Hello,

We run a small university teaching lab on how animals move. For our course on pond insects we need a robot that stands on still water as a water strider does, on the surface and not as a boat, and leaps off it with two paddle legs. Students should see it make ready, strike and jump, again and again. We would take five a year.

It works indoors, on fresh water, in a tank 300 mm wide, so nothing on it may span more than that at any moment. It must weigh no more than 14 g without its supply. We want a leap 140 mm high that also carries it forward by at least 150 mm, and at least ten strokes a minute while it is switched on. Each robot should last 10,000 leaps without a breakage.

Power comes down a thin tether from our bench supply: 4.5 V and 0.5 W in normal running, with the current limited to 0.45 A. There is a push switch at the bench and we want no electronics on board. If a student lets go of the switch in mid-cycle, the legs must stay where they are and not strike.

Our budget is about 400 euros each, with the motor. A prototype workshop will build them. It has no money for moulds at this number, and one person does all the assembly by hand under a magnifier, so please keep adjustment to a minimum.

Could you send us a design, and tell us frankly which of these figures you can't promise?

Kind regards

---

**What the leap asks**

Lifting 14 g by 140 mm takes 0.014 × 9.81 × 0.14 = 19 mJ. Water is a poor thing to push on, so I plan to store about four times that, 75 mJ.

If the motor drove the stroke directly in a tenth of a second, 75 mJ would be 0.75 W at the legs, and the brief allows 0.5 W in normal running. So the motor winds springs slowly and a release lets them strike. Spread over a 3 s wind, the same energy is 25 mW.

**Standing on the surface**

Thin wire feet, as on the insect, carry at most twice the surface tension, 0.14 N per metre. At 14 g, or 0.137 N, that is nearly a metre of wire. I use three flat pads of water-repellent foam sheet, 1.6 mm thick and about 300 g/m²: one of 33 cm² in front and two of 60 × 30 mm behind. Over their 66 cm², 14 g is 21 Pa, or 2.1 mm of water. The pads are cut from sheet and coated afterwards, so that the cut edges are treated too.

**A sloping deck for the legs**

Each leg turns on a pivot normal to the deck, with the pivots 29 mm apart. On a level deck the paddles would sweep level, with no downward stroke. The deck therefore rises 20° toward the nose, which turns the back stroke partly downward. A steeper deck gives more lift, but it starts the paddles higher out of the water and shortens the wet part of the stroke. At 20° the rod tips already start 34 mm up.

The stroke is 90°, from 40° ahead of the beam line to 50° behind it. At the rear end the rod passes about 3 mm from the rounded corner of the rear pad, and 5° more would drive it into the pad, which sets the limit. The leg reaches 115 mm, for a span of about 258 mm as the legs pass the beam line.

The rod is 1.5 mm pultruded carbon. I take 2.7 N on the paddle as it hits the water, 73 mm from the socket's mouth: 197 N mm, or 595 MPa. A 1.2 mm rod would see 1,160 MPa. The blade hangs under the rod, so the strike also twists the rod, by an estimated 40° at most, and turns the blade's face downward.

**Springs for 10,000 strokes**

An extension spring runs from each leg's gear to a pin under the tail. It pulls on a pin 5.2 mm from the pivot, through a wire link, and stretches 6.3 mm in the stroke. With 0.5 mm stainless wire, 3.2 mm outside and 35 coils, the rate is 0.79 N/mm. The force rises from 3.4 to 8.4 N, and the pair gives 2 × 5.89 × 6.33 = 75 mJ.

Shear in the wire peaks at 1.27 × 8 × 8.4 × 2.7 / (π × 0.5³) = 587 MPa. I estimate 1.2 against fatigue in the coils. The end loops are made smaller than the coils, which lowers their bending; their own fatigue has still to be worked out.

**One motor, and a release without a latch**

Two motors at 1.4 g each would take a fifth of the mass limit, and nothing would make the legs fire together. A latch with its own actuator adds mass and a second circuit. Instead, one output shaft carries two pinions with six of their eight teeth. They wind a crown gear on each leg; when the teeth run out, a flat faces the crown and the spring throws the leg back. Each turn of the shaft is one stroke.

Both pinions must let go together. They sit on flats milled in one set-up, and are hobbed together on their D bores.

**Twelve thousand to one**

Just before release the springs ask 8.4 N × 4.74 mm = 40 mN m of each leg, about 86 for both with friction. I design the legs' drive for 60 each. A 6 mm coreless motor gives 0.055 mN m at 0.11 A and 58,000 rpm. The train is a worm at 16:1, then spur pairs of 2, 3, 3, 3.6 and 3.6, then 26:8 at the crowns: 12,131:1. Without loss that is 667 mN m. At an estimated 17% efficiency 113 remain, so the train must run in PTFE grease. The output shaft turns at 58,000 / 3,732 = 15.5 rpm.

A spur train alone would unwind when the switch opens. The worm has one start and a 5° lead angle to hold it.

**Gears for five robots a year**

Moulded gears are ruled out by the tooling. Cutting the compound gears is awkward too, because each pinion ends at its wheel's face and leaves a hob no run-out. The worm's wheel, the four compound gears after it and the crowns are printed in resin, and their running bores are drilled. The output gear and the incomplete pinions have a single row of teeth, so they are hobbed from acetal. Gear shafts and pivots are stock carbon rod cut to length. These choices keep the cost down.

The output shaft needs steps and flats, so it is turned and milled from 7075 aluminium. In steel it would be 0.4 g heavier.

**A frame in two prints**

Base and gear carrier are printed in PA12 powder, which takes the sloping deck, tail and crossbar in one piece. Printed faces alone are too rough to time a release. The carrier's seats, the legs' thrust faces, the stops and the pivot seats are therefore cut in one set-up. In the carrier, each pair of shaft bores is drilled in line through both 1 mm walls. The motor's saddles are reamed to 6.03 mm in the same jig, which sets the worm's mesh.

**Leads**

Two 0.8 mm leads run from the motor along the carrier's walls, under the shaft ends, and are glued there as strain relief. Fine 0.25 mm wires go on over the right rear pad to a keyed two-pole plug.

**Assembly and service**

The output gear goes between the walls first and its shaft is pressed in from the right. Gears five to one follow, each with its shaft pressed in from the left. The motor then slides up its saddles while the worm screws into its wheel, and the pinions go on. The legs drop on their glued pivots under press-on retainers. The gearbox is lowered on its seats and glued, and links, springs and pads come last.

No glue is used in the train, so its fixed shafts can be pressed out again. One adjustment remains: the two legs must let go within half a degree of the output shaft, and the late one's release tooth is stoned down.

**Check against the brief**

- Width under 300 mm: met, about 258 mm at the widest point of the swing.
- Mass under 14 g: not shown yet. My budget was 11 g; I estimate 9.9 g plus 2.5 g of foam, so 12.4 g. Leads, glue, grease and the foam's coating have to fit in the 1.6 g left, and must be weighed.
- Leap 140 mm high: missed. I estimate 75 to 80 mm. The push is still more backward than downward; the deck's slope and the blades' angle are the first things to change.
- 150 mm forward: to be tested.
- Jumping again and again: not shown. Whether it lands upright and stays on the surface must be tried on water.
- Ten strokes a minute: met, 15.5 at the motor's rated speed.
- 4.5 V and 0.5 W: to be tested. The estimated efficiency leaves 113 mN m for the 86 needed. Dry crowns and pivots could ask 140 mN m and draw more.
- Legs stay put when switched off: to be tested. The worm holds only while its friction stays above about 0.08, and grease brings it near that. In place of your push switch I therefore supply a changeover one that shorts the motor when let go, so that a slipping worm lets the legs creep back but not strike. Whether the motor's own drag then holds them still, against 80 / 12,131 = 0.0066 mN m at most from the springs, must be checked with the legs wound. If they creep, the worm needs a smaller lead angle.
- 10,000 leaps: to be tested. The margin on the springs is small, and the life of the resin gears is unknown.
- Standing on still water: to be tested. Sunk by 2.1 mm, the 1.6 mm foam is under, so the water's surface must hold at the coated edges. How the load divides between front and rear pads, with the legs wound and at rest, has to be worked out.
- No electronics on board: met; there are only the motor, its leads and a plug.
- Little adjustment: met, with one trim left, on the release teeth.
- 400 euros: not costed. Printed gears, stock rod and the absence of moulds serve it, but I need the workshop's quote.

Other weak spots:

- A jam at 0.45 A could put about 0.6 N m on the legs, five times their design load, or ten if one leg takes it all. This stays open: the drive needs a slipping coupling, or a lower current limit at your supply. Could you set one?
- The tail pins' heads end only 0.8 mm above the pads' undersides, and the pads sink about 2 mm, so the heads dip into the water. The tail's boss and pins must be raised clear of it.
- The stops have no buffer, so the paddles must be caught by hand if it is fired in air. Students may fire it only on the water, and for bench trials I supply a stand with soft foam in the last 30 mm of each paddle's path, which takes its half of the 75 mJ at 1.3 N on average.
- The foam's coating has to be proven on water.

The model that follows doesn't yet have the changes for a higher leap, the raised tail pins or a slipping coupling, and the switch and the stand lie outside it. I won't release it for students until both are ready and tested, and the wound legs have stayed put with the switch let go. The leap holds it up too, unless 75 to 80 mm would do for your course: would it?

design.py (build123d, millimetres) builds the pieces and their assembly, and ends with product, the parts list, where each made piece names the folder of its shop programs. Its other words: bodies: what moves as one, the first standing still; joins: how the copies of a body hold; joints: a tree, each at 0 in the pose drawn; lifted: off the floor for this move; stops: copies that meet at the end of a range; loops: pins that close a linkage; couples: gears, screws, belts and cables; springs: their two ends; cables: drawn only; order: each copy with the way it comes from, and how far; show: about six seconds of the product at work; along: threaded on before the wire is fixed; digs: goes into the ground; in_place: wound, tied or threaded where it sits; yearly: how many are made in a year; spec: the ratings, loads, sizes and flows of such a product; lead: screwed in along its way; drives: what moves each axis.

FILE: design.py
"""Water-jumping strider robot.

One motor winds both paddle legs forward against two springs, through a worm, five spur stages and two incomplete pinions.
When the pinions' teeth run out, the springs strike the paddles down and back into the water.
"""
from math import acos, cos, degrees, pi, radians, sin, tan

from build123d import *


# Pads and paddles; x is to the robot's right, y forward, and the water lies at z = 0
FOAM = 1.6
REAR_PAD_L, REAR_PAD_W, REAR_PAD_R = 60, 30, 13
REAR_PAD_GAP, REAR_PAD_Y = 25, -56.5
NOTCH_Y, NOTCH_L, NOTCH_ANGLE, NOTCH_R = 39.5, 7.5, 71, 0.5
LOBE_R, LOBE_SPLAY, LOBE_SIDE, HEEL_R = 16.7, 16, 30.5, 10
# Each blade lies behind its rod, so that the water presses it on. As it hangs by one edge, the strike twists the rod
# by up to 40 degrees, which turns the blade's face downward and steepens the thrust
PADDLE_L, PADDLE_ROOT, PADDLE_TIP, PADDLE_CORNER, PADDLE_R = 45, 18.8, 20.1, 5, 1
PADDLE_RIM = 2  # foam above the rod's centre; an epoxy bead of twice this width soaks in along the rod
PADDLE_BED = 0.3  # the rod is pressed so far into the foam as it is glued

# Base; on the deck, y runs up the slope and z stands normal to it
TILT, DECK_Z, DECK_T = 20, 18.5, 1
NOSE_Y, NOSE_HALF, DECK_HALF, DECK_END = 16.5, 7.6, 18.5, -22.5
BLOCK_L, BLOCK_H = 10.5, 2.2
POST_Y, POST_W = 10, 2.2
FOOT_W, FOOT_L, FOOT_T = 16, 5, 0.8
TAIL_W, TAIL_H = 3, 3.2
TAIL_ROOT_Y, TAIL_ROOT_Z, TAIL_END_Y, TAIL_END_Z = -13, 14.6, -37, 9
KEEL_W, KEEL_H, KEEL_Y, KEEL_Z = 1.4, 2.2, -9, 12.2  # carries the springs' pull under the tail
BAR_L, BAR_MID, BAR_END, BAR_TOP, BAR_T = 35, 4.2, 2.6, 6.4, 1.4
BAR_FOOT, BAR_HAUNCH = 5, 4.5  # the crossbar deepens at its pins, and its ends turn down to the pads
SOLE_L = 5.5  # the feet's soles stand ahead of the bar, for a glue face that takes the strike
TAIL_PIN_X, TAIL_BOSS = 2.5, 4.6  # the boss leans with the pins, and leaves 1.5 of wall round them at every depth
CUP_D, CUP_FLOOR, PIVOT_DEEP, PIVOT_FLOOR = 8.6, 1.6, 5.5, 0.8  # cups under the crown gears hold the pivots
PIVOT_SEAT, PIVOT_VENT = 2.03, 1.6  # reamed to a shoulder; air and glue leave downward
HORN_R, HORN_FROM = 7.3, -115  # a horn on each cup, under the crown's rim, is the leg's stop; 45 N if it is fired in air
RIB_W, RIB_H, RIB_END = 4, 3.5, -11  # from each cup to the output wheel's slot, and round that to the keel
SLOT_W, SLOT_L = 5, 18  # slot for the output wheel
LEDGE_CUT = 1  # the ledge that the motor stands on ends so far behind its leads

# Legs
PIVOT_X = 14.5
SWEEP, REST, SWING = 13, -50, 90  # degrees ahead of the beam line, as drawn and on the stop; the stroke
DROOP = 5
OVERRUN = 15  # free swing past the release: more than a crown pitch, so that a leg caught one tooth ahead doesn't jam
LEG_L, ROD_D, ROD_L = 115, 1.5, 108
SOCKET, SOCKET_L, KNEE = 3, 19.5, 7
HUB_D, ROOT_FROM, ROOT_TO = 4.6, 7, 11.5  # the socket widens to its hub, mostly under the crown, to bear the stop
VENT_D, VENT_X = 0.8, 7.5  # lets air and glue out of the rod's seat, downward
CROWN_D, CROWN_T, CROWN_TEETH, CROWN_FACE = 15, 1.5, 26, 1.2
CROWN_LIFT, CROWN_RIM, CROWN_DEPTH, BOSS_D = 0.2, 1.6, 0.9, 3.2  # height over the deck, floor and depth of the gaps, the spring pin's boss
# Face gear gaps, whose flanks open from 14 to 38 degrees toward the rim and bear in the middle: radii, widths at floor and mouth
GAP_AT, GAP_FLOOR, GAP_MOUTH = (6.2, 6.6, 7, 7.6), (0.54, 0.32, 0.24, 0.14), (0.98, 1.04, 1.24, 1.54)
# The first gap's mouth is wider: it takes the first tooth with the leg 3 degrees behind its rest or 2.5 ahead
FIRST_BEHIND, FIRST_AHEAD = (0.35, 0.3, 0.25, 0.15), (0, 0, 0.05, 0.15)
# The release tooth's edge is cut back to lie along the pinion's tip as that lets go: 6.9 N on a line, 23 MPa in the tooth
LAST_AHEAD = (0.3, 0.18, 0, 0)
GAP_SLACK = 0.1  # taken off the idle flank of all teeth but two, for 0.16 of backlash
TOOTH_STEP = 0.15  # the other teeth are so much lower, and fly back clear under the pinion
FIRST_GAP = 0.8  # pitches by which a resting crown's first gap lies ahead of the pinion
PIN_D, PIN_R, PIN_SPREAD = 1.2, 5.2, 45
PIN_L = 4
RETAINER_D, RETAINER_T = 5, 1.5
RETAINER_GAP = 0.2  # end play of the leg

# Springs, with their pins and links: 0.79 N/mm, 3.4 to 8.4 N. The pair gives 75 mJ in a stroke, and the water takes most of it
SPRING_D = 3.2
SPRING_WIRE, SPRING_COILS, SPRING_FREE = 0.5, 35, 22.8  # the free length is taken over the hooks
SPRING_TENSION = 2.1  # N of initial tension, wound into the closed coils
LOOP_D, LOOP_SHANK = 2.5, 0.4  # reduced end loops on short shanks
SPIGOT_D, SPIGOT_L = 1.5, 2.8
PEG_D, NECK_D, NECK_FROM, NECK_W, HEAD_D, HEAD_T = 1.9, 0.9, 2, 1.1, 2, 0.5  # the neck holds the coil clear of the tail's boss
LINK_WIRE, LINK_R, LINK_L, LINK_WAIST, LINK_BEND, LINK_TAIL = 0.5, 0.75, 11, 0.28, 1.5, 7

# Gear carrier
WALL_IN, WALL, WALL_R = 3.6, 1, 0.6
WALL_REAR, WALL_SHOULDER, WALL_NOSE_H, WALL_TOP_L = -12, 17, 20.5, 20
WINDOW_Y, WINDOW_Z, WINDOW_L, WINDOW_H = 1.8, 12.3, 14.5, 7.4
SADDLE_H, SADDLE_T, TIE = 2.5, 0.8, 2  # two saddles for the motor, and the rear tie
SADDLE_Z, SADDLE_WRAP = 10.3, 220  # the upper saddle reaches round the can, past its middle
TAB_Y, TAB_L = -9, 3

# Fits: bores over the rods, end play a side, clearance of printed faces, chamfers
PLAY, END_PLAY, CLEAR, LEAD_IN = 0.05, 0.15, 0.3, 0.15
PRESS, PRESS_BROACHED = 0.05, 0.03  # interference of drilled and of broached seats, on the diameter

# Coreless motor 6 x 12 and its worm
MOTOR_D, MOTOR_L, MOTOR_SHAFT, MOTOR_E, MOTOR_NOSE, MOTOR_CAP = 6, 12, 0.8, 4, 2.2, 0.4
MOTOR_SEAT = 6.03  # reamed in the same jig as the shafts' holes, it sets the worm's mesh
WORM_D, WORM_L, WORM_GAP, WORM_GROOVE = 4, 4.2, 0.7, 0.2
WORM_EASE = 0.05  # added to the worm's centre distance, for 0.08 of backlash
PLUG_W, PLUG_L, PLUG_H, PLUG_PITCH = 4.25, 4, 3.2, 1.25  # 1.25 mm two-pole housing at the tether's end
PLUG_X, PLUG_Y = 8, -128

# Gear train as module, driving teeth, driven teeth: 3732.48 to 1 at the output shaft, 12131 to 1 at the legs
# Worm, teeth, bores and leg pivots all run in a film of PTFE grease; none may reach the foam
MESHES = [(0.3, 1, 16), (0.3, 12, 24), (0.3, 9, 27), (0.4, 10, 30), (0.5, 10, 36), (0.5, 10, 36)]
PRESSURE = 20
SHIFT, BACKLASH, STUB, DEDENDUM = 0.35, 0.25, 0.85, 1.25  # in modules: pinions are shifted out and stubbed, wheels shifted in
RISE_5, RISE_4 = 135, 63.5  # directions on the wall from shaft 6 to 5, and from 5 to 4
FINE_SHAFT, GEAR_SHAFT, SHAFT, SHAFT_PROUD = 1, 1.5, 2, 1
# The output shaft steps up for its wheel and right journal, and down for the pinions. The journals are round;
# the three flats are cut in one set-up, and keep both pinions in phase
WHEEL_SEAT, PINION_SEAT, SHAFT_FLAT, SHAFT_RAMP = 2.6, 1.8, 0.25, 0.4
FINE_HUB, HUB, OUTPUT_HUB = 2.2, 2.8, 4
INSIDE = WALL_IN - END_PLAY
# Across the carrier: each gear's wheel and pinion, from x to x
FACES = [((-0.7, 0.7), (-2.4, -0.7)), ((-1.9, -1), (-1, INSIDE)), ((2.5, INSIDE), (0.8, 2.5)),
         ((0.9, 2.2), (-INSIDE, 0.9)), ((-3.3, -1.9), (-1.9, INSIDE)), ((-0.8, 0.8), None)]
WEB, WEB_IN, WEB_OUT = 0.7, 3.2, 7.3  # the fifth wheel is recessed to a web
WHEEL_HOLES, WHEEL_HOLE_D, WHEEL_HOLE_R = 5, 4.6, 4.8  # lighten the output wheel
PINION_M, PINION_TEETH, PINION_D, PINION_X, PINION_L = 0.5, 8, 5, 6, 5
PINION_THIN, PINION_ROOM = 0.15, 0.15  # taken off its teeth to thicken the crown's; room under its tips
PINION_KEPT, PINION_FLAT = 6, 1.25  # six teeth wind the crown through 90 degrees; a flat takes the other two off
PINION_LEAD = 0.5  # degrees that bring the pinion's teeth against the crown's driven flanks

DECK = Plane(origin=(0, 0, DECK_Z), x_dir=(1, 0, 0), z_dir=(0, -sin(radians(TILT)), cos(radians(TILT))))
BAR = Plane(origin=(0, TAIL_END_Y, BAR_TOP), x_dir=DECK.x_dir, z_dir=DECK.z_dir)
ROD_LINE = Plane(origin=(KNEE, 0, SOCKET / 2), x_dir=(0, 1, 0), z_dir=(cos(radians(DROOP)), 0, -sin(radians(DROOP))))
ON_FLOOR = (Align.CENTER, Align.CENTER, Align.MIN)
UP, ACROSS, SIDES = DECK.z_dir, Vector(1, 0, 0), (1, -1)


def polar(r, angle):
    return Vector(r * cos(radians(angle)), r * sin(radians(angle)))


WALL_OUT = WALL_IN + WALL
CROWN_TOP, BOSS_TOP, CROWN_PITCH = CROWN_LIFT + CROWN_T, CROWN_LIFT + SPIGOT_L, 360 / CROWN_TEETH
SOCKET_Z = CROWN_LIFT - SOCKET
PIVOT_Z = SOCKET_Z - PIVOT_DEEP
PIVOT_L = round(CROWN_TOP + RETAINER_GAP + RETAINER_T - PIVOT_Z, 1)
ROD_DEEP = SOCKET_L + ROD_L - LEG_L
SHAFT_L = round(2 * WALL_OUT + SHAFT_PROUD, 1)
OUTPUT_L, WHEEL_SEAT_END = 2 * (PINION_X + PINION_L), WALL_OUT + END_PLAY
OUTPUT_Z = CROWN_LIFT + CROWN_RIM + PINION_ROOM + PINION_D / 2
WAYS = [None, -TILT, -TILT, -TILT, RISE_4, RISE_5]  # from each shaft to the one that drives it
AXLES = [Vector(0, OUTPUT_Z)]  # (y, z) on the deck of shafts 1 to 6
for (module, driving, driven), way in zip(MESHES[:0:-1], WAYS[:0:-1]):
    AXLES.insert(0, AXLES[0] + polar(module * (driving + driven) / 2, way))
RODS = [FINE_SHAFT, FINE_SHAFT, GEAR_SHAFT, GEAR_SHAFT, GEAR_SHAFT]
BORES = [d + PLAY for d in RODS]
WALL_BORES = [d - PRESS for d in RODS] + [SHAFT + PLAY]
WORM_M, WORM_WHEEL = MESHES[0][0], MESHES[0][2]
WORM_PITCH, WORM_ROOT = pi * WORM_M, WORM_D - 4.5 * WORM_M
MOTOR_Y = AXLES[0].X + WORM_M * (WORM_WHEEL / 2 - 1) + WORM_D / 2 + WORM_EASE
MOTOR_Z = AXLES[0].Y - WORM_GAP - WORM_L / 2
CROWN_PINS = [polar(PIN_R, side * PIN_SPREAD / 2) for side in SIDES]
LINK_TURN = degrees(acos((LINK_WAIST + LINK_BEND) / (LINK_R + LINK_BEND)))
LINK_NECK = (LINK_R + LINK_BEND) * sin(radians(LINK_TURN))
LINK_EYE_BENDS = [(LINK_BEND, -LINK_TURN), (LINK_R, 180 + 2 * LINK_TURN), (LINK_BEND, -LINK_TURN)]
HOOK_R = (LOOP_D - SPRING_WIRE) / 2
FIRST_TOOTH = (PINION_TEETH - PINION_KEPT + 1) * 180 / PINION_TEETH  # from the middle of the toothless side


def on_axle(k, x=0.0, turn=0.0):
    return DECK.location * Plane(origin=(x, AXLES[k].X, AXLES[k].Y), x_dir=(0, 1, 0), z_dir=ACROSS).location * Rot(0, 0, turn)


def on_leg(side, z, lag=0.0):
    """side: 1 right, -1 left; x points along the leg, or so many degrees behind it."""
    return DECK.location * Pos(side * PIVOT_X, 0, z) * Rot(0, 0, 90 - side * (90 - SWEEP + lag))


def on_rod(side):
    return on_leg(side, SOCKET_Z) * ROD_LINE.location


def on_paddle(side):
    middle = ROD_D / 2 - PADDLE_BED + FOAM / 2
    return on_rod(side) * Plane(origin=(FOAM / 2 - side * middle, PADDLE_RIM, LEG_L - KNEE - PADDLE_L), x_dir=(0, 0, 1), z_dir=(-1, 0, 0)).location


def on_tail(side):
    return BAR.location * Pos(side * TAIL_PIN_X, TAIL_BOSS / 2, -SPIGOT_L) * Rot(180, 0, 0)


# Link and spring lie on the line from the neck of the leg's pin to that of the tail's
LEG_NECK = {s: (on_leg(s, BOSS_TOP, PIN_SPREAD) * Pos(PIN_R, 0, NECK_FROM + NECK_W / 2)).position for s in SIDES}
TAIL_NECK = {s: (on_tail(s) * Pos(0, 0, NECK_FROM + NECK_W / 2)).position for s in SIDES}
PULL = {s: (TAIL_NECK[s] - LEG_NECK[s]).normalized() for s in SIDES}
LINK_END = LINK_L + LINK_R - (LINK_WIRE + SPRING_WIRE) / 2 - PLAY
SPRING_L = round((TAIL_NECK[1] - LEG_NECK[1]).length - LINK_END + (NECK_D + SPRING_WIRE) / 2 + PLAY, 1)


def on_link(side):
    skew = degrees(LINK_WAIST / LINK_L)
    return Plane(origin=LEG_NECK[side], x_dir=PULL[side], z_dir=UP - PULL[side] * UP.dot(PULL[side])).location * Rot(0, skew, skew)


def on_spring(side):
    return Plane(origin=LEG_NECK[side] + PULL[side] * LINK_END, x_dir=PULL[side].cross(UP * side), z_dir=PULL[side]).location


# Each gear is turned so that its teeth stand in the gaps of the next
TURNS = [-90 - FIRST_TOOTH - PINION_LEAD - ((SWEEP - REST) / CROWN_PITCH - FIRST_GAP) * 360 / PINION_TEETH]
for (module, driving, driven), way in zip(MESHES[:0:-1], WAYS[:0:-1]):
    TURNS.insert(0, (way + 180 + 180 / driving - (TURNS[0] - way) * driven / driving) % 360)
WORM_TURN = 270 - 360 * ((WORM_L / 2 + radians(TURNS[0]) * WORM_M * WORM_WHEEL / 2) / WORM_PITCH % 1)
MOTOR_AT = DECK.location * Pos(0, MOTOR_Y, MOTOR_Z)


def tooth_outline(m, teeth, shift, tip=None, thin=None):
    """Involute outline with a tooth on +x; tip is its radius, and thin what each tooth gives to the backlash."""
    pitch, press = m * teeth / 2, radians(PRESSURE)
    base, root = pitch * cos(press), pitch + m * (shift - DEDENDUM)
    tip = tip or pitch + m * (shift + (STUB if shift > 0 else 1))
    thick = (pi / 2 + 2 * shift * tan(press) - (thin / m if thin else BACKLASH / 2)) / teeth + tan(press) - press
    start = max(base, root)
    radii = [start + (tip - start) * share for share in (0, 0.15, 0.4, 0.7, 1)]
    halves = [degrees(thick - tan(acos(base / r)) + acos(base / r)) for r in radii]
    places = [360 * k / teeth for k in range(teeth)]
    with BuildSketch() as outline:
        with BuildLine():
            for at, after in zip(places, places[1:] + [360]):
                for side in SIDES:
                    Spline([polar(r, at + side * half) for r, half in zip(radii, halves)])
                    if root < base:
                        Line(polar(root, at + side * halves[0]), polar(base, at + side * halves[0]))
                ThreePointArc(polar(tip, at - halves[-1]), polar(tip, at), polar(tip, at + halves[-1]))
                ThreePointArc(polar(root, at + halves[0]), polar(root, (at + after) / 2), polar(root, after - halves[0]))
        make_face()
    return outline.sketch


def d_section(d):
    """A circle with a flat toward +x."""
    with BuildSketch() as section:
        Circle(d / 2)
        with Locations((d / 2 - SHAFT_FLAT, 0)):
            Rectangle(d, d, align=(Align.MIN, Align.CENTER), mode=Mode.SUBTRACT)
    return section.sketch


def lead_in(d):
    """The countersink of a bore that runs down from z = 0."""
    with BuildPart() as cone:
        Cone(0, d / 2 + LEAD_IN, d / 2 + LEAD_IN, align=(Align.CENTER, Align.CENTER, Align.MAX))
    return cone.part


def sector(r, start, end):
    with BuildSketch() as wedge:
        with BuildLine():
            CenterArc((0, 0), r, start, end - start)
            Polyline(polar(r, end), (0, 0), polar(r, start))
        make_face()
    return wedge.sketch


def mouths(part, *bores):
    """The round edges of the bores of those diameters."""
    return [e for e in part.edges().filter_by(GeomType.CIRCLE) if any(abs(2 * e.radius - d) < 1e-3 for d in bores)]


def make_base():
    with BuildPart() as crossbar:
        with BuildSketch(Plane.XY.offset(FOAM)):
            with Locations((0, TAIL_END_Y)):
                Polygon((-BAR_L / 2, 0), (BAR_L / 2, 0), (BAR_L / 2, BAR_END), (TAIL_W / 2, BAR_MID), (-TAIL_W / 2, BAR_MID), (-BAR_L / 2, BAR_END), align=None)
        extrude(amount=2 * BAR_TOP)
        split(bisect_by=BAR, keep=Keep.BOTTOM)
        with BuildSketch(Plane(origin=BAR.origin, x_dir=ACROSS, z_dir=-DECK.y_dir)) as arch:
            span = BAR_L / 2 - BAR_FOOT
            Polygon((-span, -2 * BAR_TOP), (span, -2 * BAR_TOP), (span, -BAR_T), (BAR_HAUNCH, -SPIGOT_L), (-BAR_HAUNCH, -SPIGOT_L), (-span, -BAR_T), align=None)
            fillet(arch.vertices().group_by(Axis.Y)[-1], 1)
        extrude(amount=2 * BAR_MID, both=True, mode=Mode.SUBTRACT)
        with BuildSketch(Plane.XY.offset(FOAM)):
            with Locations((0, TAIL_END_Y + SOLE_L / 2)):
                with GridLocations(BAR_L - BAR_FOOT, 0, 2, 1):
                    Rectangle(BAR_FOOT, SOLE_L)
        extrude(amount=FOOT_T)
    with BuildPart() as base:
        # Foot and posts that carry the deck over the front pad
        with BuildSketch(Plane.XY.offset(FOAM)):
            with Locations((0, POST_Y)):
                RectangleRounded(FOOT_W, FOOT_L, 1)
        extrude(amount=FOOT_T)
        with BuildSketch(Plane.XY.offset(FOAM)):
            with Locations((0, POST_Y)):
                with GridLocations(WALL_OUT + NOSE_HALF, 0, 2, 1):
                    RectangleRounded(POST_W, POST_W, 0.4)
        extrude(amount=2 * DECK_Z)
        split(bisect_by=DECK, keep=Keep.BOTTOM)
        # Deck, with the two blocks that locate the carrier
        with BuildSketch(DECK):
            Polygon((TAIL_W / 2, DECK_END), (DECK_HALF, 0), (NOSE_HALF, NOSE_Y), (-NOSE_HALF, NOSE_Y), (-DECK_HALF, 0), (-TAIL_W / 2, DECK_END), align=None)
        extrude(amount=-DECK_T)
        with BuildSketch(DECK):
            with Locations((0, NOSE_Y - BLOCK_L / 2)):
                Rectangle(2 * NOSE_HALF, BLOCK_L)
                Rectangle(2 * (WALL_OUT + END_PLAY), BLOCK_L, mode=Mode.SUBTRACT)
        extrude(amount=BLOCK_H)
        tops = base.edges().filter_by(Axis(DECK.origin, DECK.y_dir)).sort_by(Axis(DECK.origin, UP))[-4:]
        chamfer([e for e in tops if abs(e.center().X) < NOSE_HALF - 1], CLEAR)
        # Tail beam and crossbar
        with BuildSketch(Plane.YZ):
            Polygon((TAIL_ROOT_Y, TAIL_ROOT_Z), (TAIL_END_Y, TAIL_END_Z), (TAIL_END_Y, TAIL_END_Z - TAIL_H), (TAIL_ROOT_Y, TAIL_ROOT_Z - TAIL_H), align=None)
        extrude(amount=TAIL_W / 2, both=True)
        with BuildSketch(Plane.YZ):
            Polygon((KEEL_Y, TAIL_ROOT_Z), (TAIL_END_Y, TAIL_END_Z - TAIL_H), (TAIL_END_Y, TAIL_END_Z - TAIL_H - KEEL_H), (KEEL_Y, KEEL_Z), align=None)
        extrude(amount=KEEL_W / 2, both=True)
        add(crossbar.part)
        with BuildSketch(BAR):
            with Locations((0, TAIL_BOSS / 2)):
                SlotCenterToCenter(2 * TAIL_PIN_X, TAIL_BOSS)
        extrude(amount=-SPIGOT_L)
        with Locations(BAR):
            with Locations((-TAIL_PIN_X, TAIL_BOSS / 2), (TAIL_PIN_X, TAIL_BOSS / 2)):
                Hole((SPIGOT_D + PLAY) / 2, SPIGOT_L)
        # Pivot cups with their bosses, horns and ribs
        for d, depth in ((CUP_D, SOCKET_Z - CUP_FLOOR), (HUB_D, PIVOT_Z - PIVOT_FLOOR)):
            with BuildSketch(DECK):
                with GridLocations(2 * PIVOT_X, 0, 2, 1):
                    Circle(d / 2)
            extrude(amount=depth)
        with BuildSketch(DECK):
            with Locations((PIVOT_X, 0)):
                add(sector(HORN_R, HORN_FROM, REST))
            mirror(about=Plane.YZ)
        extrude(amount=SOCKET_Z - CLEAR)
        with BuildSketch(DECK):
            Rectangle(2 * PIVOT_X, RIB_W)
            Rectangle(2 * INSIDE, -RIB_END, align=(Align.CENTER, Align.MAX))
        extrude(amount=-RIB_H)
        # A window for each leg socket; its rear flank is the leg's stop, its front one stays clear past the release
        with BuildSketch(DECK):
            with Locations((PIVOT_X, 0)):
                Circle(HUB_D / 2 + CLEAR)
                add(sector(CUP_D, REST, REST + SWING + OVERRUN))
                for angle in (REST, REST + SWING + OVERRUN):
                    Rectangle(CUP_D, HUB_D, rotation=angle, align=(Align.MIN, Align.CENTER))
            mirror(about=Plane.YZ)
        extrude(amount=SOCKET_Z - CLEAR, mode=Mode.SUBTRACT)
        # Thrust faces that the legs turn on, and the pivots' seats
        with BuildSketch(DECK.offset(SOCKET_Z)):
            with GridLocations(2 * PIVOT_X, 0, 2, 1):
                Circle(HUB_D / 2 - CLEAR)
        extrude(amount=-CLEAR)
        with Locations(DECK.offset(SOCKET_Z)):
            with GridLocations(2 * PIVOT_X, 0, 2, 1):
                CounterSinkHole(PIVOT_SEAT / 2, PIVOT_SEAT / 2 + LEAD_IN, PIVOT_DEEP, 90)
                Hole(PIVOT_VENT / 2, PIVOT_DEEP + PIVOT_FLOOR)
        # Ledge that the motor stands on, slot for the output wheel, slots for the carrier's tabs
        with BuildSketch(DECK):
            with Locations((0, MOTOR_Y - LEDGE_CUT)):
                Rectangle(MOTOR_D, MOTOR_D, align=(Align.CENTER, Align.MAX))
        extrude(amount=-DECK_T)
        with BuildSketch(DECK):
            with Locations((0, MOTOR_Y)):
                Circle(MOTOR_D / 2 - END_PLAY)
            with Locations((0, MOTOR_Y - LEDGE_CUT)):
                Rectangle(MOTOR_D, MOTOR_D, align=(Align.CENTER, Align.MIN), mode=Mode.SUBTRACT)
        extrude(amount=MOTOR_Z - MOTOR_L)
        with BuildSketch(DECK):
            RectangleRounded(SLOT_W, SLOT_L, 0.5)
        extrude(amount=-RIB_H, mode=Mode.SUBTRACT)
        with BuildSketch(DECK):
            with Locations((0, TAB_Y)):
                with GridLocations(WALL_IN + WALL_OUT, 0, 2, 1):
                    Rectangle(WALL + 2 * END_PLAY, TAB_L + 2 * END_PLAY)
        extrude(amount=-DECK_T, mode=Mode.SUBTRACT)
    return base.part


def make_carrier():
    with BuildPart() as carrier:
        with BuildSketch(Plane.YZ.offset(WALL_IN)) as wall:
            nose = Vector(NOSE_Y, WALL_NOSE_H)
            Polygon((WALL_REAR, 0), (NOSE_Y, 0), nose, nose - polar(WALL_TOP_L, -TILT), (WALL_REAR, WALL_SHOULDER), align=None)
            fillet([v for v in wall.vertices() if v.Y > 0], WALL_R)
            with Locations((TAB_Y, 0)):
                Rectangle(TAB_L, DECK_T, align=(Align.CENTER, Align.MAX))
            chamfer(wall.vertices().group_by(Axis.Y)[0], CLEAR)
            with Locations((WINDOW_Y, WINDOW_Z)):
                RectangleRounded(WINDOW_L, WINDOW_H, WALL_R, mode=Mode.SUBTRACT)
            for axle, bore in zip(AXLES, WALL_BORES):
                with Locations(axle):
                    Circle(bore / 2, mode=Mode.SUBTRACT)
        extrude(amount=WALL)
        chamfer([e for e in mouths(carrier, *WALL_BORES) if e.center().X > WALL_IN + WALL / 2], LEAD_IN)
        mirror(about=Plane.YZ)
        # The output shaft comes in through its larger, right bearing
        with Locations(Plane.YZ.offset(WALL_OUT)):
            with Locations(AXLES[5]):
                CounterSinkHole((WHEEL_SEAT + PLAY) / 2, (WHEEL_SEAT + PLAY) / 2 + LEAD_IN, WALL, 90)
        # Saddles for the motor, and rear tie; only the walls stand on the deck
        for z in (CLEAR, SADDLE_Z):
            with Locations((0, MOTOR_Y - MOTOR_D / 2 - SADDLE_T, z)):
                Box(2 * WALL_IN, MOTOR_D / 2, SADDLE_H, align=(Align.CENTER, Align.MIN, Align.MIN))
        with BuildSketch(Plane.XY.offset(SADDLE_Z)):
            with Locations((0, MOTOR_Y)):
                add(sector(MOTOR_SEAT / 2 + SADDLE_T, -90 - SADDLE_WRAP / 2, -90 + SADDLE_WRAP / 2))
        extrude(amount=SADDLE_H)
        with Locations(*[Plane(origin=(0, MOTOR_Y, z), z_dir=(0, 0, -1)) for z in (CLEAR, SADDLE_Z)]):
            CounterSinkHole(MOTOR_SEAT / 2, MOTOR_SEAT / 2 + LEAD_IN, SADDLE_H, 90)
        with Locations((0, WALL_REAR + TIE / 2, CLEAR)):
            Box(2 * WALL_IN, TIE, TIE, align=ON_FLOOR)
    return carrier.part


# Gears: their z is the robot's x
def make_worm_gear():
    """The wheel's teeth lean by the worm's lead angle."""
    (wheel_from, wheel_to), (pinion_from, pinion_to) = FACES[0]
    twist = degrees(2 * (wheel_to - wheel_from) / (WORM_D - 2 * WORM_M) / WORM_WHEEL)
    with BuildPart() as gear:
        with BuildSketch(Plane.XY.offset(wheel_from), mode=Mode.PRIVATE) as teeth:
            add(tooth_outline(WORM_M, WORM_WHEEL, 0), rotation=-twist / 2)
        add(Solid.extrude_linear_with_rotation(teeth.sketch.face(), (0, 0, wheel_from), (0, 0, wheel_to - wheel_from), twist))
        with BuildSketch(Plane.XY.offset(pinion_from)):
            add(tooth_outline(*MESHES[1][:2], SHIFT))
        extrude(amount=pinion_to - pinion_from)
        Cylinder(FINE_HUB / 2, 2 * INSIDE)
        Hole(BORES[0] / 2)
        chamfer(mouths(gear, BORES[0]), LEAD_IN)
    return gear.part


def compound_gear(k, hub_d, hub_from, hub_to, webbed=False):
    """The gear on shaft k + 1: its wheel, the pinion that drives the next gear, and its hub."""
    (wheel_from, wheel_to), (pinion_from, pinion_to) = FACES[k]
    with BuildPart() as gear:
        with BuildSketch(Plane.XY.offset(wheel_from)):
            add(tooth_outline(MESHES[k][0], MESHES[k][2], -SHIFT))
        extrude(amount=wheel_to - wheel_from)
        if webbed:
            with BuildSketch(Plane.XY.offset(wheel_from + WEB)):
                Circle(WEB_OUT)
                Circle(WEB_IN, mode=Mode.SUBTRACT)
            extrude(amount=wheel_to - wheel_from, mode=Mode.SUBTRACT)
        with BuildSketch(Plane.XY.offset(pinion_from)):
            add(tooth_outline(*MESHES[k + 1][:2], SHIFT))
        extrude(amount=pinion_to - pinion_from)
        with Locations((0, 0, hub_from)):
            Cylinder(hub_d / 2, hub_to - hub_from, align=ON_FLOOR)
        Hole(BORES[k] / 2)
        chamfer(mouths(gear, BORES[k]), LEAD_IN)
    return gear.part


def make_second_gear():
    return compound_gear(1, FINE_HUB, RETAINER_T + PLAY - INSIDE, FACES[1][0][1])


def make_third_gear():
    return compound_gear(2, HUB, -INSIDE, INSIDE)


def make_fourth_gear():
    return compound_gear(3, HUB, FACES[3][0][0], INSIDE)


def make_fifth_gear():
    return compound_gear(4, HUB, -INSIDE, FACES[4][0][1], webbed=True)


def make_output_gear():
    wheel_from, wheel_to = FACES[5][0]
    bore = WHEEL_SEAT - PRESS_BROACHED
    with BuildPart() as gear:
        with BuildSketch(Plane.XY.offset(wheel_from)):
            add(tooth_outline(MESHES[5][0], MESHES[5][2], -SHIFT))
            with PolarLocations(WHEEL_HOLE_R, WHEEL_HOLES):
                Circle(WHEEL_HOLE_D / 2, mode=Mode.SUBTRACT)
        extrude(amount=wheel_to - wheel_from)
        Cylinder(OUTPUT_HUB / 2, INSIDE, align=ON_FLOOR)
        with BuildSketch():
            add(d_section(bore))
        extrude(amount=INSIDE, both=True, mode=Mode.SUBTRACT)
        with Locations((0, 0, INSIDE)):
            add(lead_in(bore), mode=Mode.SUBTRACT)
    return gear.part


def make_incomplete_pinion():
    """Its toothless side and its bore's flat face +x."""
    bore = PINION_SEAT - PRESS_BROACHED
    with BuildPart() as pinion:
        with BuildSketch():
            add(tooth_outline(PINION_M, PINION_TEETH, SHIFT, PINION_D / 2, PINION_THIN), rotation=FIRST_TOOTH)
            with Locations((PINION_FLAT, 0)):
                Rectangle(PINION_D, PINION_D, align=(Align.MIN, Align.CENTER), mode=Mode.SUBTRACT)
            add(d_section(bore), mode=Mode.SUBTRACT)
        extrude(amount=PINION_L)
        with Locations((0, 0, PINION_L)):
            add(lead_in(bore), mode=Mode.SUBTRACT)
    return pinion.part


def crown_gap(ahead=(0, 0, 0, 0), behind=(0, 0, 0, 0), slack=GAP_SLACK):
    """A tooth gap along +x, whose mouth may be widened ahead (+y, the driven flank) and behind; it is drawn to twice its depth."""
    with BuildPart() as gap:
        for x, floor, mouth, front, back in zip(GAP_AT, GAP_FLOOR, GAP_MOUTH, ahead, behind):
            with BuildSketch(Plane.YZ.offset(x)):
                with Locations((0, CROWN_RIM)):
                    top = mouth - floor / 2
                    Polygon((-floor / 2 - slack, 0), (floor / 2, 0), (top + 2 * front, 2 * CROWN_DEPTH), (-top - slack - 2 * back, 2 * CROWN_DEPTH), align=None)
        loft(ruled=True)
    return gap.part


def make_right_crown_gear():
    """The drive pin's hole lies ahead of +x, the spring pin's boss behind it."""
    drive_pin, spring_pin = CROWN_PINS
    first = 180 - FIRST_GAP * CROWN_PITCH - REST + PIN_SPREAD / 2
    last = first - (PINION_KEPT - 1) * CROWN_PITCH
    gaps = [crown_gap()] * CROWN_TEETH
    gaps[0], gaps[PINION_KEPT - 1], gaps[PINION_KEPT] = crown_gap(FIRST_AHEAD, FIRST_BEHIND, 0), crown_gap(LAST_AHEAD), crown_gap(slack=0)
    with BuildPart() as crown:
        Cylinder(CROWN_D / 2, CROWN_RIM + CROWN_DEPTH - TOOTH_STEP, align=ON_FLOOR)
        with BuildSketch():
            add(sector(CROWN_D / 2, last, last + CROWN_PITCH))
        extrude(amount=CROWN_RIM + CROWN_DEPTH)
        with Locations((0, 0, CROWN_T)):
            Cylinder(CROWN_D / 2 - CROWN_FACE, CROWN_RIM, align=ON_FLOOR, mode=Mode.SUBTRACT)
        for k, gap in enumerate(gaps):
            add(gap, rotation=(0, 0, first - k * CROWN_PITCH), mode=Mode.SUBTRACT)
        with Locations(spring_pin):
            Cylinder(BOSS_D / 2, SPIGOT_L, align=ON_FLOOR)
            Hole((SPIGOT_D + PLAY) / 2)
        with Locations(drive_pin):
            Hole((PIN_D + PLAY) / 2)
        Hole((SHAFT + PLAY) / 2)
        chamfer(mouths(crown, SHAFT + PLAY, SPIGOT_D + PLAY) + [min(mouths(crown, PIN_D + PLAY), key=lambda e: e.center().Z)], LEAD_IN)
    return crown.part


def make_left_crown_gear():
    with BuildPart() as crown:
        add(make_right_crown_gear())
        mirror(about=Plane.XZ, mode=Mode.REPLACE)
    return crown.part


def make_leg_socket():
    mouth = ROD_LINE.offset(SOCKET_L - KNEE)
    with BuildPart() as socket:
        with BuildSketch(Plane.XZ):
            reach = polar(SOCKET_L, -DROOP)
            Polygon((-HUB_D, 0), (KNEE, 0), Vector(KNEE, 0) + reach, Vector(KNEE, SOCKET) + reach, (KNEE, SOCKET), (-HUB_D, SOCKET), align=None)
        extrude(amount=HUB_D, both=True)
        with BuildSketch():
            with BuildLine():
                Polyline((0, HUB_D / 2), (ROOT_FROM, HUB_D / 2), (ROOT_TO, SOCKET / 2), (KNEE + SOCKET_L, SOCKET / 2), (KNEE + SOCKET_L, 0))
                mirror(about=Plane.XZ)
                CenterArc((0, 0), HUB_D / 2, 90, 180)
            make_face()
        extrude(amount=2 * SOCKET, both=True, mode=Mode.INTERSECT)
        split(bisect_by=mouth, keep=Keep.BOTTOM)
        Hole((SHAFT + PLAY) / 2)
        with Locations((PIN_R, 0)):
            Hole((PIN_D + PLAY) / 2)
        chamfer(mouths(socket, SHAFT + PLAY, PIN_D + PLAY), LEAD_IN)
        with Locations(mouth):
            CounterSinkHole((ROD_D + PLAY) / 2, (ROD_D + PLAY) / 2 + LEAD_IN, ROD_DEEP, 90)
        with Locations((VENT_X, 0, 0)):
            Cylinder(VENT_D / 2, SOCKET, mode=Mode.SUBTRACT)
    return socket.part


def make_worm():
    """One start, right hand."""
    beyond = WORM_D / 2 + PLAY
    mouth = WORM_GROOVE / 2 + (beyond - WORM_ROOT / 2) * tan(radians(PRESSURE))
    with BuildPart() as groove:
        with BuildLine() as turn:
            Helix(WORM_PITCH, WORM_PITCH, WORM_ROOT / 2)
        with BuildSketch(Plane.XZ):
            Polygon((WORM_ROOT / 2, -WORM_GROOVE / 2), (beyond, -mouth), (beyond, mouth), (WORM_ROOT / 2, WORM_GROOVE / 2), align=None)
        sweep(path=turn.line, is_frenet=True)
    with BuildPart() as worm:
        Cylinder(WORM_D / 2, WORM_L, align=ON_FLOOR, rotation=(0, 0, 90))
        for k in range(-1, int(WORM_L / WORM_PITCH) + 1):
            with Locations((0, 0, k * WORM_PITCH)):
                add(groove.part, mode=Mode.SUBTRACT)
        Hole((MOTOR_SHAFT - PRESS) / 2)
    return worm.part


def make_output_shaft():
    end = OUTPUT_L / 2
    with BuildPart() as shaft:
        with BuildSketch(Plane.XZ):
            Polygon((0, -end), (PINION_SEAT / 2, -end), (PINION_SEAT / 2, -PINION_X), (SHAFT / 2, SHAFT_RAMP - PINION_X), (SHAFT / 2, -INSIDE),
                    (WHEEL_SEAT / 2, SHAFT_RAMP - INSIDE), (WHEEL_SEAT / 2, WHEEL_SEAT_END), (SHAFT / 2, WHEEL_SEAT_END + SHAFT_RAMP),
                    (SHAFT / 2, PINION_X - SHAFT_RAMP), (PINION_SEAT / 2, PINION_X), (PINION_SEAT / 2, end), (0, end), align=None)
        revolve(axis=Axis.Z)
        ends = shaft.edges().group_by(Axis.Z)
        chamfer(ends[0] + ends[-1], LEAD_IN)
        # Each flat ends in the shoulder that its gear is pressed against
        for d, start, stop in ((PINION_SEAT, -end, -PINION_X), (WHEEL_SEAT, -INSIDE, INSIDE), (PINION_SEAT, PINION_X, end)):
            with Locations((d / 2 - SHAFT_FLAT, 0, start)):
                Box(d, 2 * d, stop - start, align=(Align.MIN, Align.CENTER, Align.MIN), mode=Mode.SUBTRACT)
    return shaft.part


def make_spring_pin():
    """Its shoulder lies on z = 0; the neck keeps the hook or link at its height."""
    neck_to = NECK_FROM + NECK_W
    with BuildPart() as pin:
        with BuildSketch(Plane.XZ):
            Polygon((0, -SPIGOT_L), (SPIGOT_D / 2, -SPIGOT_L), (SPIGOT_D / 2, 0), (PEG_D / 2, 0), (PEG_D / 2, NECK_FROM), (NECK_D / 2, NECK_FROM),
                    (NECK_D / 2, neck_to), (HEAD_D / 2, neck_to), (HEAD_D / 2, neck_to + HEAD_T), (0, neck_to + HEAD_T), align=None)
        revolve(axis=Axis.Z)
        chamfer(pin.edges().group_by(Axis.Z)[0], LEAD_IN)
    return pin.part


def ring(d, thick, bore):
    with BuildPart() as part:
        Cylinder(d / 2, thick, align=ON_FLOOR)
        Hole(bore / 2)
        chamfer(part.edges().group_by(Axis.Z)[-1], LEAD_IN)
    return part.part


def make_retainer():
    return ring(RETAINER_D, RETAINER_T, SHAFT - PRESS)


def make_spacer():
    return ring(RETAINER_D, RETAINER_T, FINE_SHAFT + PLAY)


def make_front_pad():
    with BuildPart() as pad:
        with BuildSketch() as lobes:
            with BuildLine():
                notch = PolarLine((0, NOTCH_Y), NOTCH_L, NOTCH_ANGLE)
                lobe = JernArc(notch @ 1, notch % 1, LOBE_R, -NOTCH_ANGLE - 90 - LOBE_SPLAY)
                flank = PolarLine(lobe @ 1, LOBE_SIDE, -90 - LOBE_SPLAY)
                heel = JernArc(flank @ 1, flank % 1, HEEL_R, LOBE_SPLAY - 90)
                Line(heel @ 1, (0, (heel @ 1).Y))
                mirror(about=Plane.YZ)
            make_face()
            fillet(lobes.vertices().sort_by_distance((0, NOTCH_Y))[0], NOTCH_R)
        extrude(amount=FOAM, dir=(0, 0, 1))
    return pad.part


def make_rear_pad():
    with BuildPart() as pad:
        with BuildSketch():
            RectangleRounded(REAR_PAD_W, REAR_PAD_L, REAR_PAD_R)
        extrude(amount=FOAM)
    return pad.part


def make_paddle():
    with BuildPart() as paddle:
        with BuildSketch() as blade:
            Polygon((0, 0), (0, -PADDLE_ROOT), (PADDLE_L - PADDLE_CORNER, -PADDLE_TIP), (PADDLE_L, PADDLE_CORNER - PADDLE_TIP), (PADDLE_L, 0), align=None)
            fillet(blade.vertices(), PADDLE_R)
        extrude(amount=FOAM)
    return paddle.part


def make_link():
    """A wire doubled back from two eyes: a lying one on the leg's pin, an upright one for the spring's hook."""
    middle = (LINK_L / 2, -LINK_WAIST)
    with BuildPart() as link:
        with BuildLine():
            wire = Line((LINK_NECK + LINK_TAIL, LINK_WAIST), (LINK_NECK, LINK_WAIST))  # drawn as bent; once fitted, each tail is twisted round the shank
            for radius, turn in LINK_EYE_BENDS:
                wire = JernArc(wire @ 1, wire % 1, radius, turn)
            Line(wire @ 1, middle)
        with BuildSketch(Plane.YZ.offset(LINK_NECK + LINK_TAIL)):
            with Locations((LINK_WAIST, 0)):
                Circle(LINK_WIRE / 2)
        lying = sweep()
        add(lying.rotate(Axis(middle, (0, 1, 1)), 180))
    return link.part


def make_spring():
    """The coils as a plain tube, with a reduced loop at each end."""
    coils = SPRING_L - 4 * HOOK_R - 2 * LOOP_SHANK
    with BuildPart() as spring:
        with Locations((0, 0, SPRING_L / 2)):
            Cylinder(SPRING_D / 2, coils)
            Cylinder(SPRING_WIRE / 2 - 0.05, coils + 2 * LOOP_SHANK)
        with Locations((0, 0, HOOK_R), (0, 0, SPRING_L - HOOK_R)):
            Torus(HOOK_R, SPRING_WIRE / 2 - 0.01, rotation=(90, 0, 0))
        with Locations((0, 0, SPRING_L / 2)):
            Cylinder(SPRING_D / 2 - SPRING_WIRE, coils - 2 * SPRING_WIRE, mode=Mode.SUBTRACT)
    return spring.part


def carbon_rod(d, length):
    with BuildPart() as rod:
        Cylinder(d / 2, length, align=ON_FLOOR)
        chamfer(rod.edges().filter_by(GeomType.CIRCLE), LEAD_IN)
    return rod.part


def make_motor_can():
    with BuildPart() as can:
        with Locations((0, 0, -MOTOR_L / 2)):
            Cylinder(MOTOR_D / 2, MOTOR_L)
        fillet(can.edges().group_by(Axis.Z)[-1], 0.4)
        with Locations((0, 0, 0.2)):
            Cylinder(MOTOR_NOSE / 2, 0.6)
        with Locations((0, 0, -MOTOR_L)):
            Cylinder(MOTOR_D / 2 - 0.5, 2 * MOTOR_CAP, mode=Mode.SUBTRACT)  # the rear cap lies inside the rim
        with PolarLocations(MOTOR_D * 0.3, 3, 90):
            Hole(0.35, 0.6)  # vent dimples
        with Locations((0, 0, 0.5)):
            Hole(MOTOR_SHAFT / 2 + 0.03, MOTOR_L - 1.5)
    return can.part


def make_motor_shaft():
    with BuildPart() as shaft:
        with Locations((0, 0, MOTOR_E)):
            Cylinder(MOTOR_SHAFT / 2, MOTOR_E + MOTOR_L - 3, align=(Align.CENTER, Align.CENTER, Align.MAX))
        chamfer(shaft.edges().group_by(Axis.Z)[-1], 0.1)
    return shaft.part


def make_plug():
    """Keyed housing of the 1.25 mm PicoBlade series, with its two contact holes."""
    with BuildPart() as plug:
        Box(PLUG_W, PLUG_L, PLUG_H - 0.6, align=ON_FLOOR)
        Box(PLUG_PITCH, PLUG_L, PLUG_H, align=ON_FLOOR)
        with BuildSketch(Plane.XZ.offset(PLUG_L / 2)):
            with Locations((0, PLUG_H / 2 - 0.3)):
                with GridLocations(PLUG_PITCH, 0, 2, 1):
                    Rectangle(0.6, 1.2)
        extrude(amount=-PLUG_L / 2, mode=Mode.SUBTRACT)
    return plug.part

if __name__ == "__main__":
    socket, paddle, pinion = make_leg_socket(), make_paddle(), make_incomplete_pinion()
    spring_pin, retainer, link, spring, rear_pad = make_spring_pin(), make_retainer(), make_link(), make_spring(), make_rear_pad()
    assembly = Compound(children=[
        Location() * make_base(),  # Base-1
        DECK.location * make_carrier(),  # Carrier-1
        Location() * make_front_pad(),  # Front pad-1
        *[Pos(s * (REAR_PAD_GAP + REAR_PAD_W) / 2, REAR_PAD_Y) * rear_pad for s in SIDES],  # Rear pad
        MOTOR_AT * make_motor_can(),  # Motor can-1
        MOTOR_AT * make_motor_shaft(),  # Motor shaft-1
        MOTOR_AT * Pos(0, 0, WORM_GAP) * Rot(0, 0, WORM_TURN) * make_worm(),  # Worm-1
        on_axle(0, 0, TURNS[0]) * make_worm_gear(),  # Worm gear-1
        on_axle(1, 0, TURNS[1]) * make_second_gear(),  # Second gear-1
        on_axle(2, 0, TURNS[2]) * make_third_gear(),  # Third gear-1
        on_axle(3, 0, TURNS[3]) * make_fourth_gear(),  # Fourth gear-1
        on_axle(4, 0, TURNS[4]) * make_fifth_gear(),  # Fifth gear-1
        on_axle(5, 0, TURNS[5]) * make_output_gear(),  # Output gear-1
        on_axle(5, 0, TURNS[5]) * make_output_shaft(),  # Output shaft-1
        *[on_axle(5, s * OUTPUT_L / 2, TURNS[5]) * Rot(90 + 90 * s, 0, 0) * pinion for s in SIDES],  # Incomplete pinion
        *[on_axle(k, WALL_OUT - SHAFT_L) * carbon_rod(FINE_SHAFT, SHAFT_L) for k in (0, 1)],  # Fine shaft
        *[on_axle(k, WALL_OUT - SHAFT_L) * carbon_rod(GEAR_SHAFT, SHAFT_L) for k in (2, 3, 4)],  # Gear shaft
        on_axle(1, -INSIDE) * make_spacer(),  # Spacer-1
        *[on_leg(s, PIVOT_Z) * carbon_rod(SHAFT, PIVOT_L) for s in SIDES],  # Pivot
        *[on_leg(s, CROWN_TOP + RETAINER_GAP + RETAINER_T) * Rot(180, 0, 0) * retainer for s in SIDES],  # Retainer
        on_leg(1, CROWN_LIFT, PIN_SPREAD / 2) * make_right_crown_gear(),  # Right crown gear-1
        on_leg(-1, CROWN_LIFT, PIN_SPREAD / 2) * make_left_crown_gear(),  # Left crown gear-1
        *[on_leg(s, SOCKET_Z) * socket for s in SIDES],  # Leg socket
        *[on_leg(s, CROWN_TOP - PIN_L) * Pos(PIN_R, 0) * carbon_rod(PIN_D, PIN_L) for s in SIDES],  # Drive pin
        *[on_rod(s) * Pos(0, 0, LEG_L - ROD_L - KNEE) * carbon_rod(ROD_D, ROD_L) for s in SIDES],  # Leg rod
        *[on_paddle(s) * paddle for s in SIDES],  # Paddle
        *[on_leg(s, BOSS_TOP, PIN_SPREAD) * Pos(PIN_R, 0) * spring_pin for s in SIDES],  # Spring pin
        *[on_tail(s) * spring_pin for s in SIDES],  # Spring pin
        *[on_link(s) * link for s in SIDES],  # Link
        *[on_spring(s) * spring for s in SIDES],  # Spring
        Pos(PLUG_X, PLUG_Y) * make_plug(),  # Plug-1
    ])


def made(folder, material, finish):
    return {"folder": folder, "material": material, "finish": finish}


def carbon(d, length):
    return {"bought": f"pultruded carbon fibre rod {d:g} x {length:g}", "material": "carbon fibre", "finish": "black plastic",
            "grams": round(pi * d * d / 4 * length * 0.00155, 3)}


def motor_lead(side):
    """From the motor's cap, up round the carrier's nose, and aft along that wall under the shaft ends."""
    x, z = side * (WALL_OUT + LEAD_D / 2), on_axle(2).position.Z - (SHAFT + LEAD_D) / 2 - END_PLAY
    return [["frame", (MOTOR_AT * Pos(side * MOTOR_D / 5, 0, MOTOR_CAP - MOTOR_L)).position, -UP],
            ["frame", (side * 3, 19.3, 22.5), (side, 0.5, 0)],
            ["frame", (side * 5.5, 19.8, 26), (0, -0.2, 1)],
            ["frame", (x, 14.5, 35), (0, -1, 0.8)],
            ["frame", (x, 6, z), (0, -1, 0)],
            ["frame", (x, -14, z), (0, -1, 0)],
            ["frame", *SPLICES[side]]]


def tether(side):
    """From the lead's soldered end, over the right rear pad, to the plug."""
    return [["frame", *SPLICES[side]], *[["frame", at, way] for at, way in TETHERS[side]],
            ["frame", (PLUG_X + side * PLUG_PITCH / 2, PLUG_Y + PLUG_L / 2, PLUG_H / 2), (0, -1, 0)]]


LEAD_D, TETHER_D = 0.8, 0.25
SPLICES = {-1: ((-3.6, -18.5, 37), (0.3, -1, -0.35)), 1: ((6.5, -19.5, 29), (0.3, -0.6, -1))}
TETHERS = {-1: [((0, -23.5, 28), (0.3, -0.3, -1)), ((5, -28, 16), (0.5, -0.6, -0.8)), ((11, -36.5, 9), (0.6, -0.8, -0.45)), ((20.5, -53, 2.6), (0.4, -1, -0.1)),
                ((24, -66.5, 2), (0, -1, 0)), ((16, -84, 2), (-0.4, -1, 0)), ((11.5, -106, 0.5), (-0.15, -1, 0))],
           1: [((16, -30.5, 9), (0.6, -0.7, -0.6)), ((25, -41.5, 3.5), (0.6, -1, -0.15)), ((32.5, -66.5, 2), (0, -1, 0)),
               ((24, -87, 2), (-0.5, -1, 0)), ((17.5, -106, 0.5), (-0.3, -1, 0))]}
MOTOR = "coreless DC motor 6 x 12, shaft 0.8, 4.5 V 0.5 W, 58000 rpm, 0.6 A at most"
GEARS = ["Worm gear-1", "Second gear-1", "Third gear-1", "Fourth gear-1", "Fifth gear-1", "Output gear-1"]
STAGES = ["first gear", "second gear", "third gear", "fourth gear", "fifth gear", "output"]
CROWNS = {1: "Right crown gear-1", 2: "Left crown gear-1"}
LEGS = [(1, 1, "right leg"), (2, -1, "left leg")]
RESTING, WOUND = REST - SWEEP, REST + SWING - SWEEP
LEG_SPEED = 28

product = {
    "name": "Water-jumping strider robot",
    "yearly": 5,
    "pieces": {
        "Base": made("base", "PA12", "white plastic"),
        "Carrier": made("carrier", "PA12", "white plastic"),
        "Front pad": made("front_pad", "foam", "#4b463c foam"),
        "Rear pad": made("rear_pad", "foam", "#403b35 foam"),
        "Paddle": made("paddle", "foam", "#3a352f foam"),
        "Worm": made("worm", "acetal (POM)", "black plastic"),
        "Worm gear": made("worm_gear", "resin", "#c9c7c4 plastic"),
        "Second gear": made("second_gear", "resin", "#c9c7c4 plastic"),
        "Third gear": made("third_gear", "resin", "black plastic"),
        "Fourth gear": made("fourth_gear", "resin", "#dedde2 plastic"),
        "Fifth gear": made("fifth_gear", "resin", "#dedde2 plastic"),
        "Output gear": made("output_gear", "acetal (POM)", "#dedde2 plastic"),
        "Incomplete pinion": made("incomplete_pinion", "acetal (POM)", "#dedde2 plastic"),
        "Right crown gear": made("right_crown_gear", "resin", "#e6e3de plastic"),
        "Left crown gear": made("left_crown_gear", "resin", "#e6e3de plastic"),
        "Leg socket": made("leg_socket", "PA12", "white plastic"),
        "Output shaft": made("output_shaft", "aluminium 7075-T6", "black anodised"),
        "Spring pin": made("spring_pin", "aluminium 7075-T6", "black anodised"),
        "Retainer": made("retainer", "acetal (POM)", "#eea866 plastic"),
        "Spacer": made("spacer", "acetal (POM)", "#eea866 plastic"),
        "Link": made("link", "stainless steel 304", "#2a7a62 paint"),
        "Spring": made("spring", "stainless spring steel 301", "steel"),
        "Motor can": {"bought": MOTOR, "material": "steel, nickel plated", "finish": "blackened steel", "grams": 1.33},
        "Motor shaft": {"bought": MOTOR, "material": "stainless steel", "finish": "steel", "grams": 0.068},
        "Plug": {"bought": "two-pole plug, 1.25 mm pitch, keyed, 1 A", "material": "PA6", "finish": "white plastic", "grams": 0.05},
        "Fine shaft": carbon(FINE_SHAFT, SHAFT_L),
        "Gear shaft": carbon(GEAR_SHAFT, SHAFT_L),
        "Pivot": carbon(SHAFT, PIVOT_L),
        "Drive pin": carbon(PIN_D, PIN_L),
        "Leg rod": carbon(ROD_D, ROD_L),
    },
    "bodies": {
        "frame": ["Base-1"],
        "rotor": ["Motor shaft-1", "Worm-1"],
        **{stage: [gear] for stage, gear in zip(STAGES[:5], GEARS)},
        "output": ["Output gear-1", "Output shaft-1", "Incomplete pinion-1", "Incomplete pinion-2"],
        **{leg: [CROWNS[n]] + [f"{piece}-{n}" for piece in ("Leg socket", "Drive pin", "Leg rod", "Paddle", "Spring pin")] for n, s, leg in LEGS},
        **{leg + " link": [f"Link-{n}"] for n, s, leg in LEGS},
    },
    "joins": [
        ["Carrier-1", "Base-1", "glue"], ["Front pad-1", "Base-1", "glue"], ["Motor can-1", "Carrier-1", "glue"],
        ["Worm-1", "Motor shaft-1", "press"], ["Output gear-1", "Output shaft-1", "press"],
        *[[f"Gear shaft-{n}", "Carrier-1", "press"] for n in (1, 2, 3)],
        *[join for n in (1, 2) for join in (
            [f"Fine shaft-{n}", "Carrier-1", "press"], [f"Rear pad-{n}", "Base-1", "glue"], [f"Pivot-{n}", "Base-1", "glue"],
            [f"Retainer-{n}", f"Pivot-{n}", "press"], [f"Incomplete pinion-{n}", "Output shaft-1", "press"],
            [CROWNS[n], f"Leg socket-{n}", "glue"], [f"Drive pin-{n}", f"Leg socket-{n}", "glue"],
            [f"Leg rod-{n}", f"Leg socket-{n}", "glue"], [f"Paddle-{n}", f"Leg rod-{n}", "glue"],
            [f"Spring pin-{n}", CROWNS[n], "glue"], [f"Spring pin-{n + 2}", "Base-1", "glue"])],
    ],
    "joints": [
        {"name": "rotor", "type": "hinge", "on": "frame", "moves": "rotor", "at": MOTOR_AT.position, "axis": UP},
        *[{"name": stage, "type": "hinge", "on": "frame", "moves": stage, "at": on_axle(k).position, "axis": -ACROSS} for k, stage in enumerate(STAGES)],
        *[{"name": leg, "type": "hinge", "on": "frame", "moves": leg, "at": on_leg(s, 0).position, "axis": UP * s, "range": [RESTING, WOUND], "lifted": True}
          for n, s, leg in LEGS],
        *[{"name": leg + " link", "type": "hinge", "on": leg, "moves": leg + " link", "at": LEG_NECK[s], "axis": UP * s} for n, s, leg in LEGS],
    ],
    "loops": [{"between": [leg + " link", "frame"], "type": "slot", "at": TAIL_NECK[s], "axis": UP, "along": PULL[s] - UP * UP.dot(PULL[s])} for n, s, leg in LEGS],
    "stops": [{"joint": leg, "at": RESTING, "between": [f"Leg socket-{n}", "Base-1"]} for n, s, leg in LEGS],
    # The output shaft turns one way without end. From the drawn pose it has the legs wound at 88 degrees and lets them go at 105;
    # they fly back under the pinions' flats to their stops, and at 158 the first tooth meets its flank again.
    "couples": [
        {"follows": "output", "drive": "right leg", "ratio": CROWN_TEETH / PINION_TEETH, "between": ["Incomplete pinion-1", CROWNS[1]]},
        {"follows": "left leg", "drive": "output", "ratio": PINION_TEETH / CROWN_TEETH, "between": [CROWNS[2], "Incomplete pinion-2"]},
        *[{"follows": STAGES[k - 1], "drive": STAGES[k], "ratio": -MESHES[k][2] / MESHES[k][1], "between": [GEARS[k - 1], GEARS[k]]} for k in range(5, 0, -1)],
        {"follows": "rotor", "drive": STAGES[0], "ratio": WORM_WHEEL, "between": ["Worm-1", GEARS[0]]},
    ],
    "springs": [{"copy": f"Spring-{n}", "from": [leg + " link", on_spring(s).position], "to": ["frame", TAIL_NECK[s]]} for n, s, leg in LEGS],
    # The one motor winds both legs; the drive is listed at the right one
    # It gives 0.055 mN m at 0.11 A and 0.3 at 0.45 A, through 12131 to 1; greased, the train is 20% efficient to the output shaft
    # and 17% to the legs. The two springs ask 0.086 N m just before the release, and as much as 0.14 would with dry crowns and pivots
    "drives": [{"joint": "right leg", "by": ["Motor can-1", "Motor shaft-1"], "rated": 0.11, "peak": 0.6, "speed": LEG_SPEED, "brake": False}],
    # One rail: 4.5 V, 0.11 A, from a bench supply limited to 0.45 A, through its push switch; both are off the robot, and the switch is the only stop.
    # Plug, red tether wire, right lead, motor, left lead, blue tether wire, plug. There is no board, sensor or brake.
    # The leads are glued along the walls as strain relief; the tether, which runs on to the bench, is cut short at its plug
    "cables": [
        {"d": LEAD_D, "finish": "#1f6068 plastic", "through": motor_lead(-1)},
        {"d": LEAD_D, "finish": "#96352e plastic", "through": motor_lead(1)},
        {"d": TETHER_D, "finish": "#1f4048 plastic", "through": tether(-1)},
        {"d": TETHER_D, "finish": "#96352e plastic", "through": tether(1)},
    ],
    "order": [
        {"group": "motor", "steps": [{"put": ["Motor can-1", "Motor shaft-1"]}, {"put": ["Worm-1"], "from": UP, "travel": 10}]},
        # No glue is used in the train. Each fixed shaft is pressed in from the left until it meets the anvil under the right wall, and can be pressed out again
        {"group": "gearbox", "steps": [
            {"put": ["Carrier-1"]},
            {"put": ["Output gear-1"], "from": -UP, "travel": 20},
            {"put": ["Output shaft-1"], "from": ACROSS, "travel": 25},
            {"put": ["Fifth gear-1"], "from": on_axle(4).position - on_axle(5).position, "travel": 25},
            {"put": ["Gear shaft-3"], "from": -ACROSS, "travel": 15},
            {"put": ["Fourth gear-1"], "from": on_axle(3).position - on_axle(4).position, "travel": 20},
            {"put": ["Gear shaft-2"], "from": -ACROSS, "travel": 15},
            {"put": ["Third gear-1"], "path": [(0, 2, 0), (0, 0, 15)]},
            {"put": ["Gear shaft-1"], "from": -ACROSS, "travel": 15},
            {"put": ["Second gear-1"], "path": [(0, 2, 0), (0, 0, 15)]},
            {"put": ["Spacer-1"], "from": (0, 0, 1), "travel": 15},
            {"put": ["Fine shaft-2"], "from": -ACROSS, "travel": 15},
            {"put": ["Worm gear-1"], "path": [(0, 2, 0), UP * 15]},
            {"put": ["Fine shaft-1"], "from": -ACROSS, "travel": 15},
            # The motor slides up its reamed seat while the worm screws into its wheel; it is glued once it stands on the base's ledge
            {"put": ["@motor"], "from": -UP, "travel": 25, "lead": WORM_PITCH, "at": MOTOR_AT.position},
            {"put": ["Incomplete pinion-1"], "from": ACROSS, "travel": 8},
            {"put": ["Incomplete pinion-2"], "from": -ACROSS, "travel": 8}]},
        # Socket and crown are glued on a waxed mandrel through both bores
        *[{"group": leg, "steps": [
            {"put": [f"Leg socket-{n}"]},
            {"put": [f"Drive pin-{n}"], "from": UP, "travel": 10},
            {"put": [CROWNS[n]], "from": UP, "travel": 10},
            {"put": [f"Spring pin-{n}"], "from": UP, "travel": 10},
            {"put": [f"Leg rod-{n}"], "from": on_rod(s).z_axis.direction, "travel": 20},
            {"put": [f"Paddle-{n}"], "from": on_rod(s).x_axis.direction * -s, "travel": 10}]} for n, s, leg in LEGS],
        {"put": ["Base-1"]},
        {"put": ["Spring pin-3", "Spring pin-4"], "from": -UP, "travel": 10},
        # The pivots' glue has set, and the thrust faces are wiped clean, before the legs go on
        {"put": ["Pivot-1", "Pivot-2"], "from": UP, "travel": 12},
        {"put": ["@right leg"], "from": UP, "travel": 15},
        {"put": ["@left leg"], "from": UP, "travel": 15},
        {"put": ["Retainer-1", "Retainer-2"], "from": UP, "travel": 10},
        # The walls stand dry on their milled seats, which set the depth of both crown meshes; the glue goes round tabs and blocks
        {"put": ["@gearbox"], "from": UP, "travel": 30},
        {"put": ["Link-1", "Link-2"], "in_place": "tied"},
        # The springs' loops, drawn closed, have a gap, and are hooked on with the legs at their stops
        {"put": ["Spring-1", "Spring-2"], "in_place": "opened"},
        # Trim: turned slowly, with the paddles caught by hand, both legs let go within half a degree of the output shaft;
        # if one is late, the top of its release tooth is stoned down by 0.015 for each half degree
        {"put": ["Front pad-1", "Rear pad-1", "Rear pad-2"], "from": (0, 0, -1), "travel": 10},
        {"put": ["Plug-1"], "from": (0, -1, 0), "travel": 10},
    ],
    "show": [
        {"move": {"right leg": WOUND}, "seconds": round(WOUND / LEG_SPEED, 1), "steady": True},
        {"move": {"right leg": RESTING}, "seconds": 0.3},
        {"move": {"right leg": 0}, "seconds": round(-RESTING / LEG_SPEED, 1), "steady": True},
    ] * 2,
    "digs": ["Paddle-1", "Paddle-2", "Leg rod-1", "Leg rod-2"],
    # A paddle takes 0.6 N in the stroke and an estimated 2.7 N as it hits the water; each leg is wound with 0.06 N m
    "spec": {"grams": 11, "size": [250, None, None], "volts": 4.5, "watts": 0.5,
             "loads": [load for n, s, leg in LEGS for load in (
                 {"on": f"Paddle-{n}", "newtons": 2.7, "way": DECK.y_dir}, {"joint": leg, "newton_metres": 0.06})]},
}
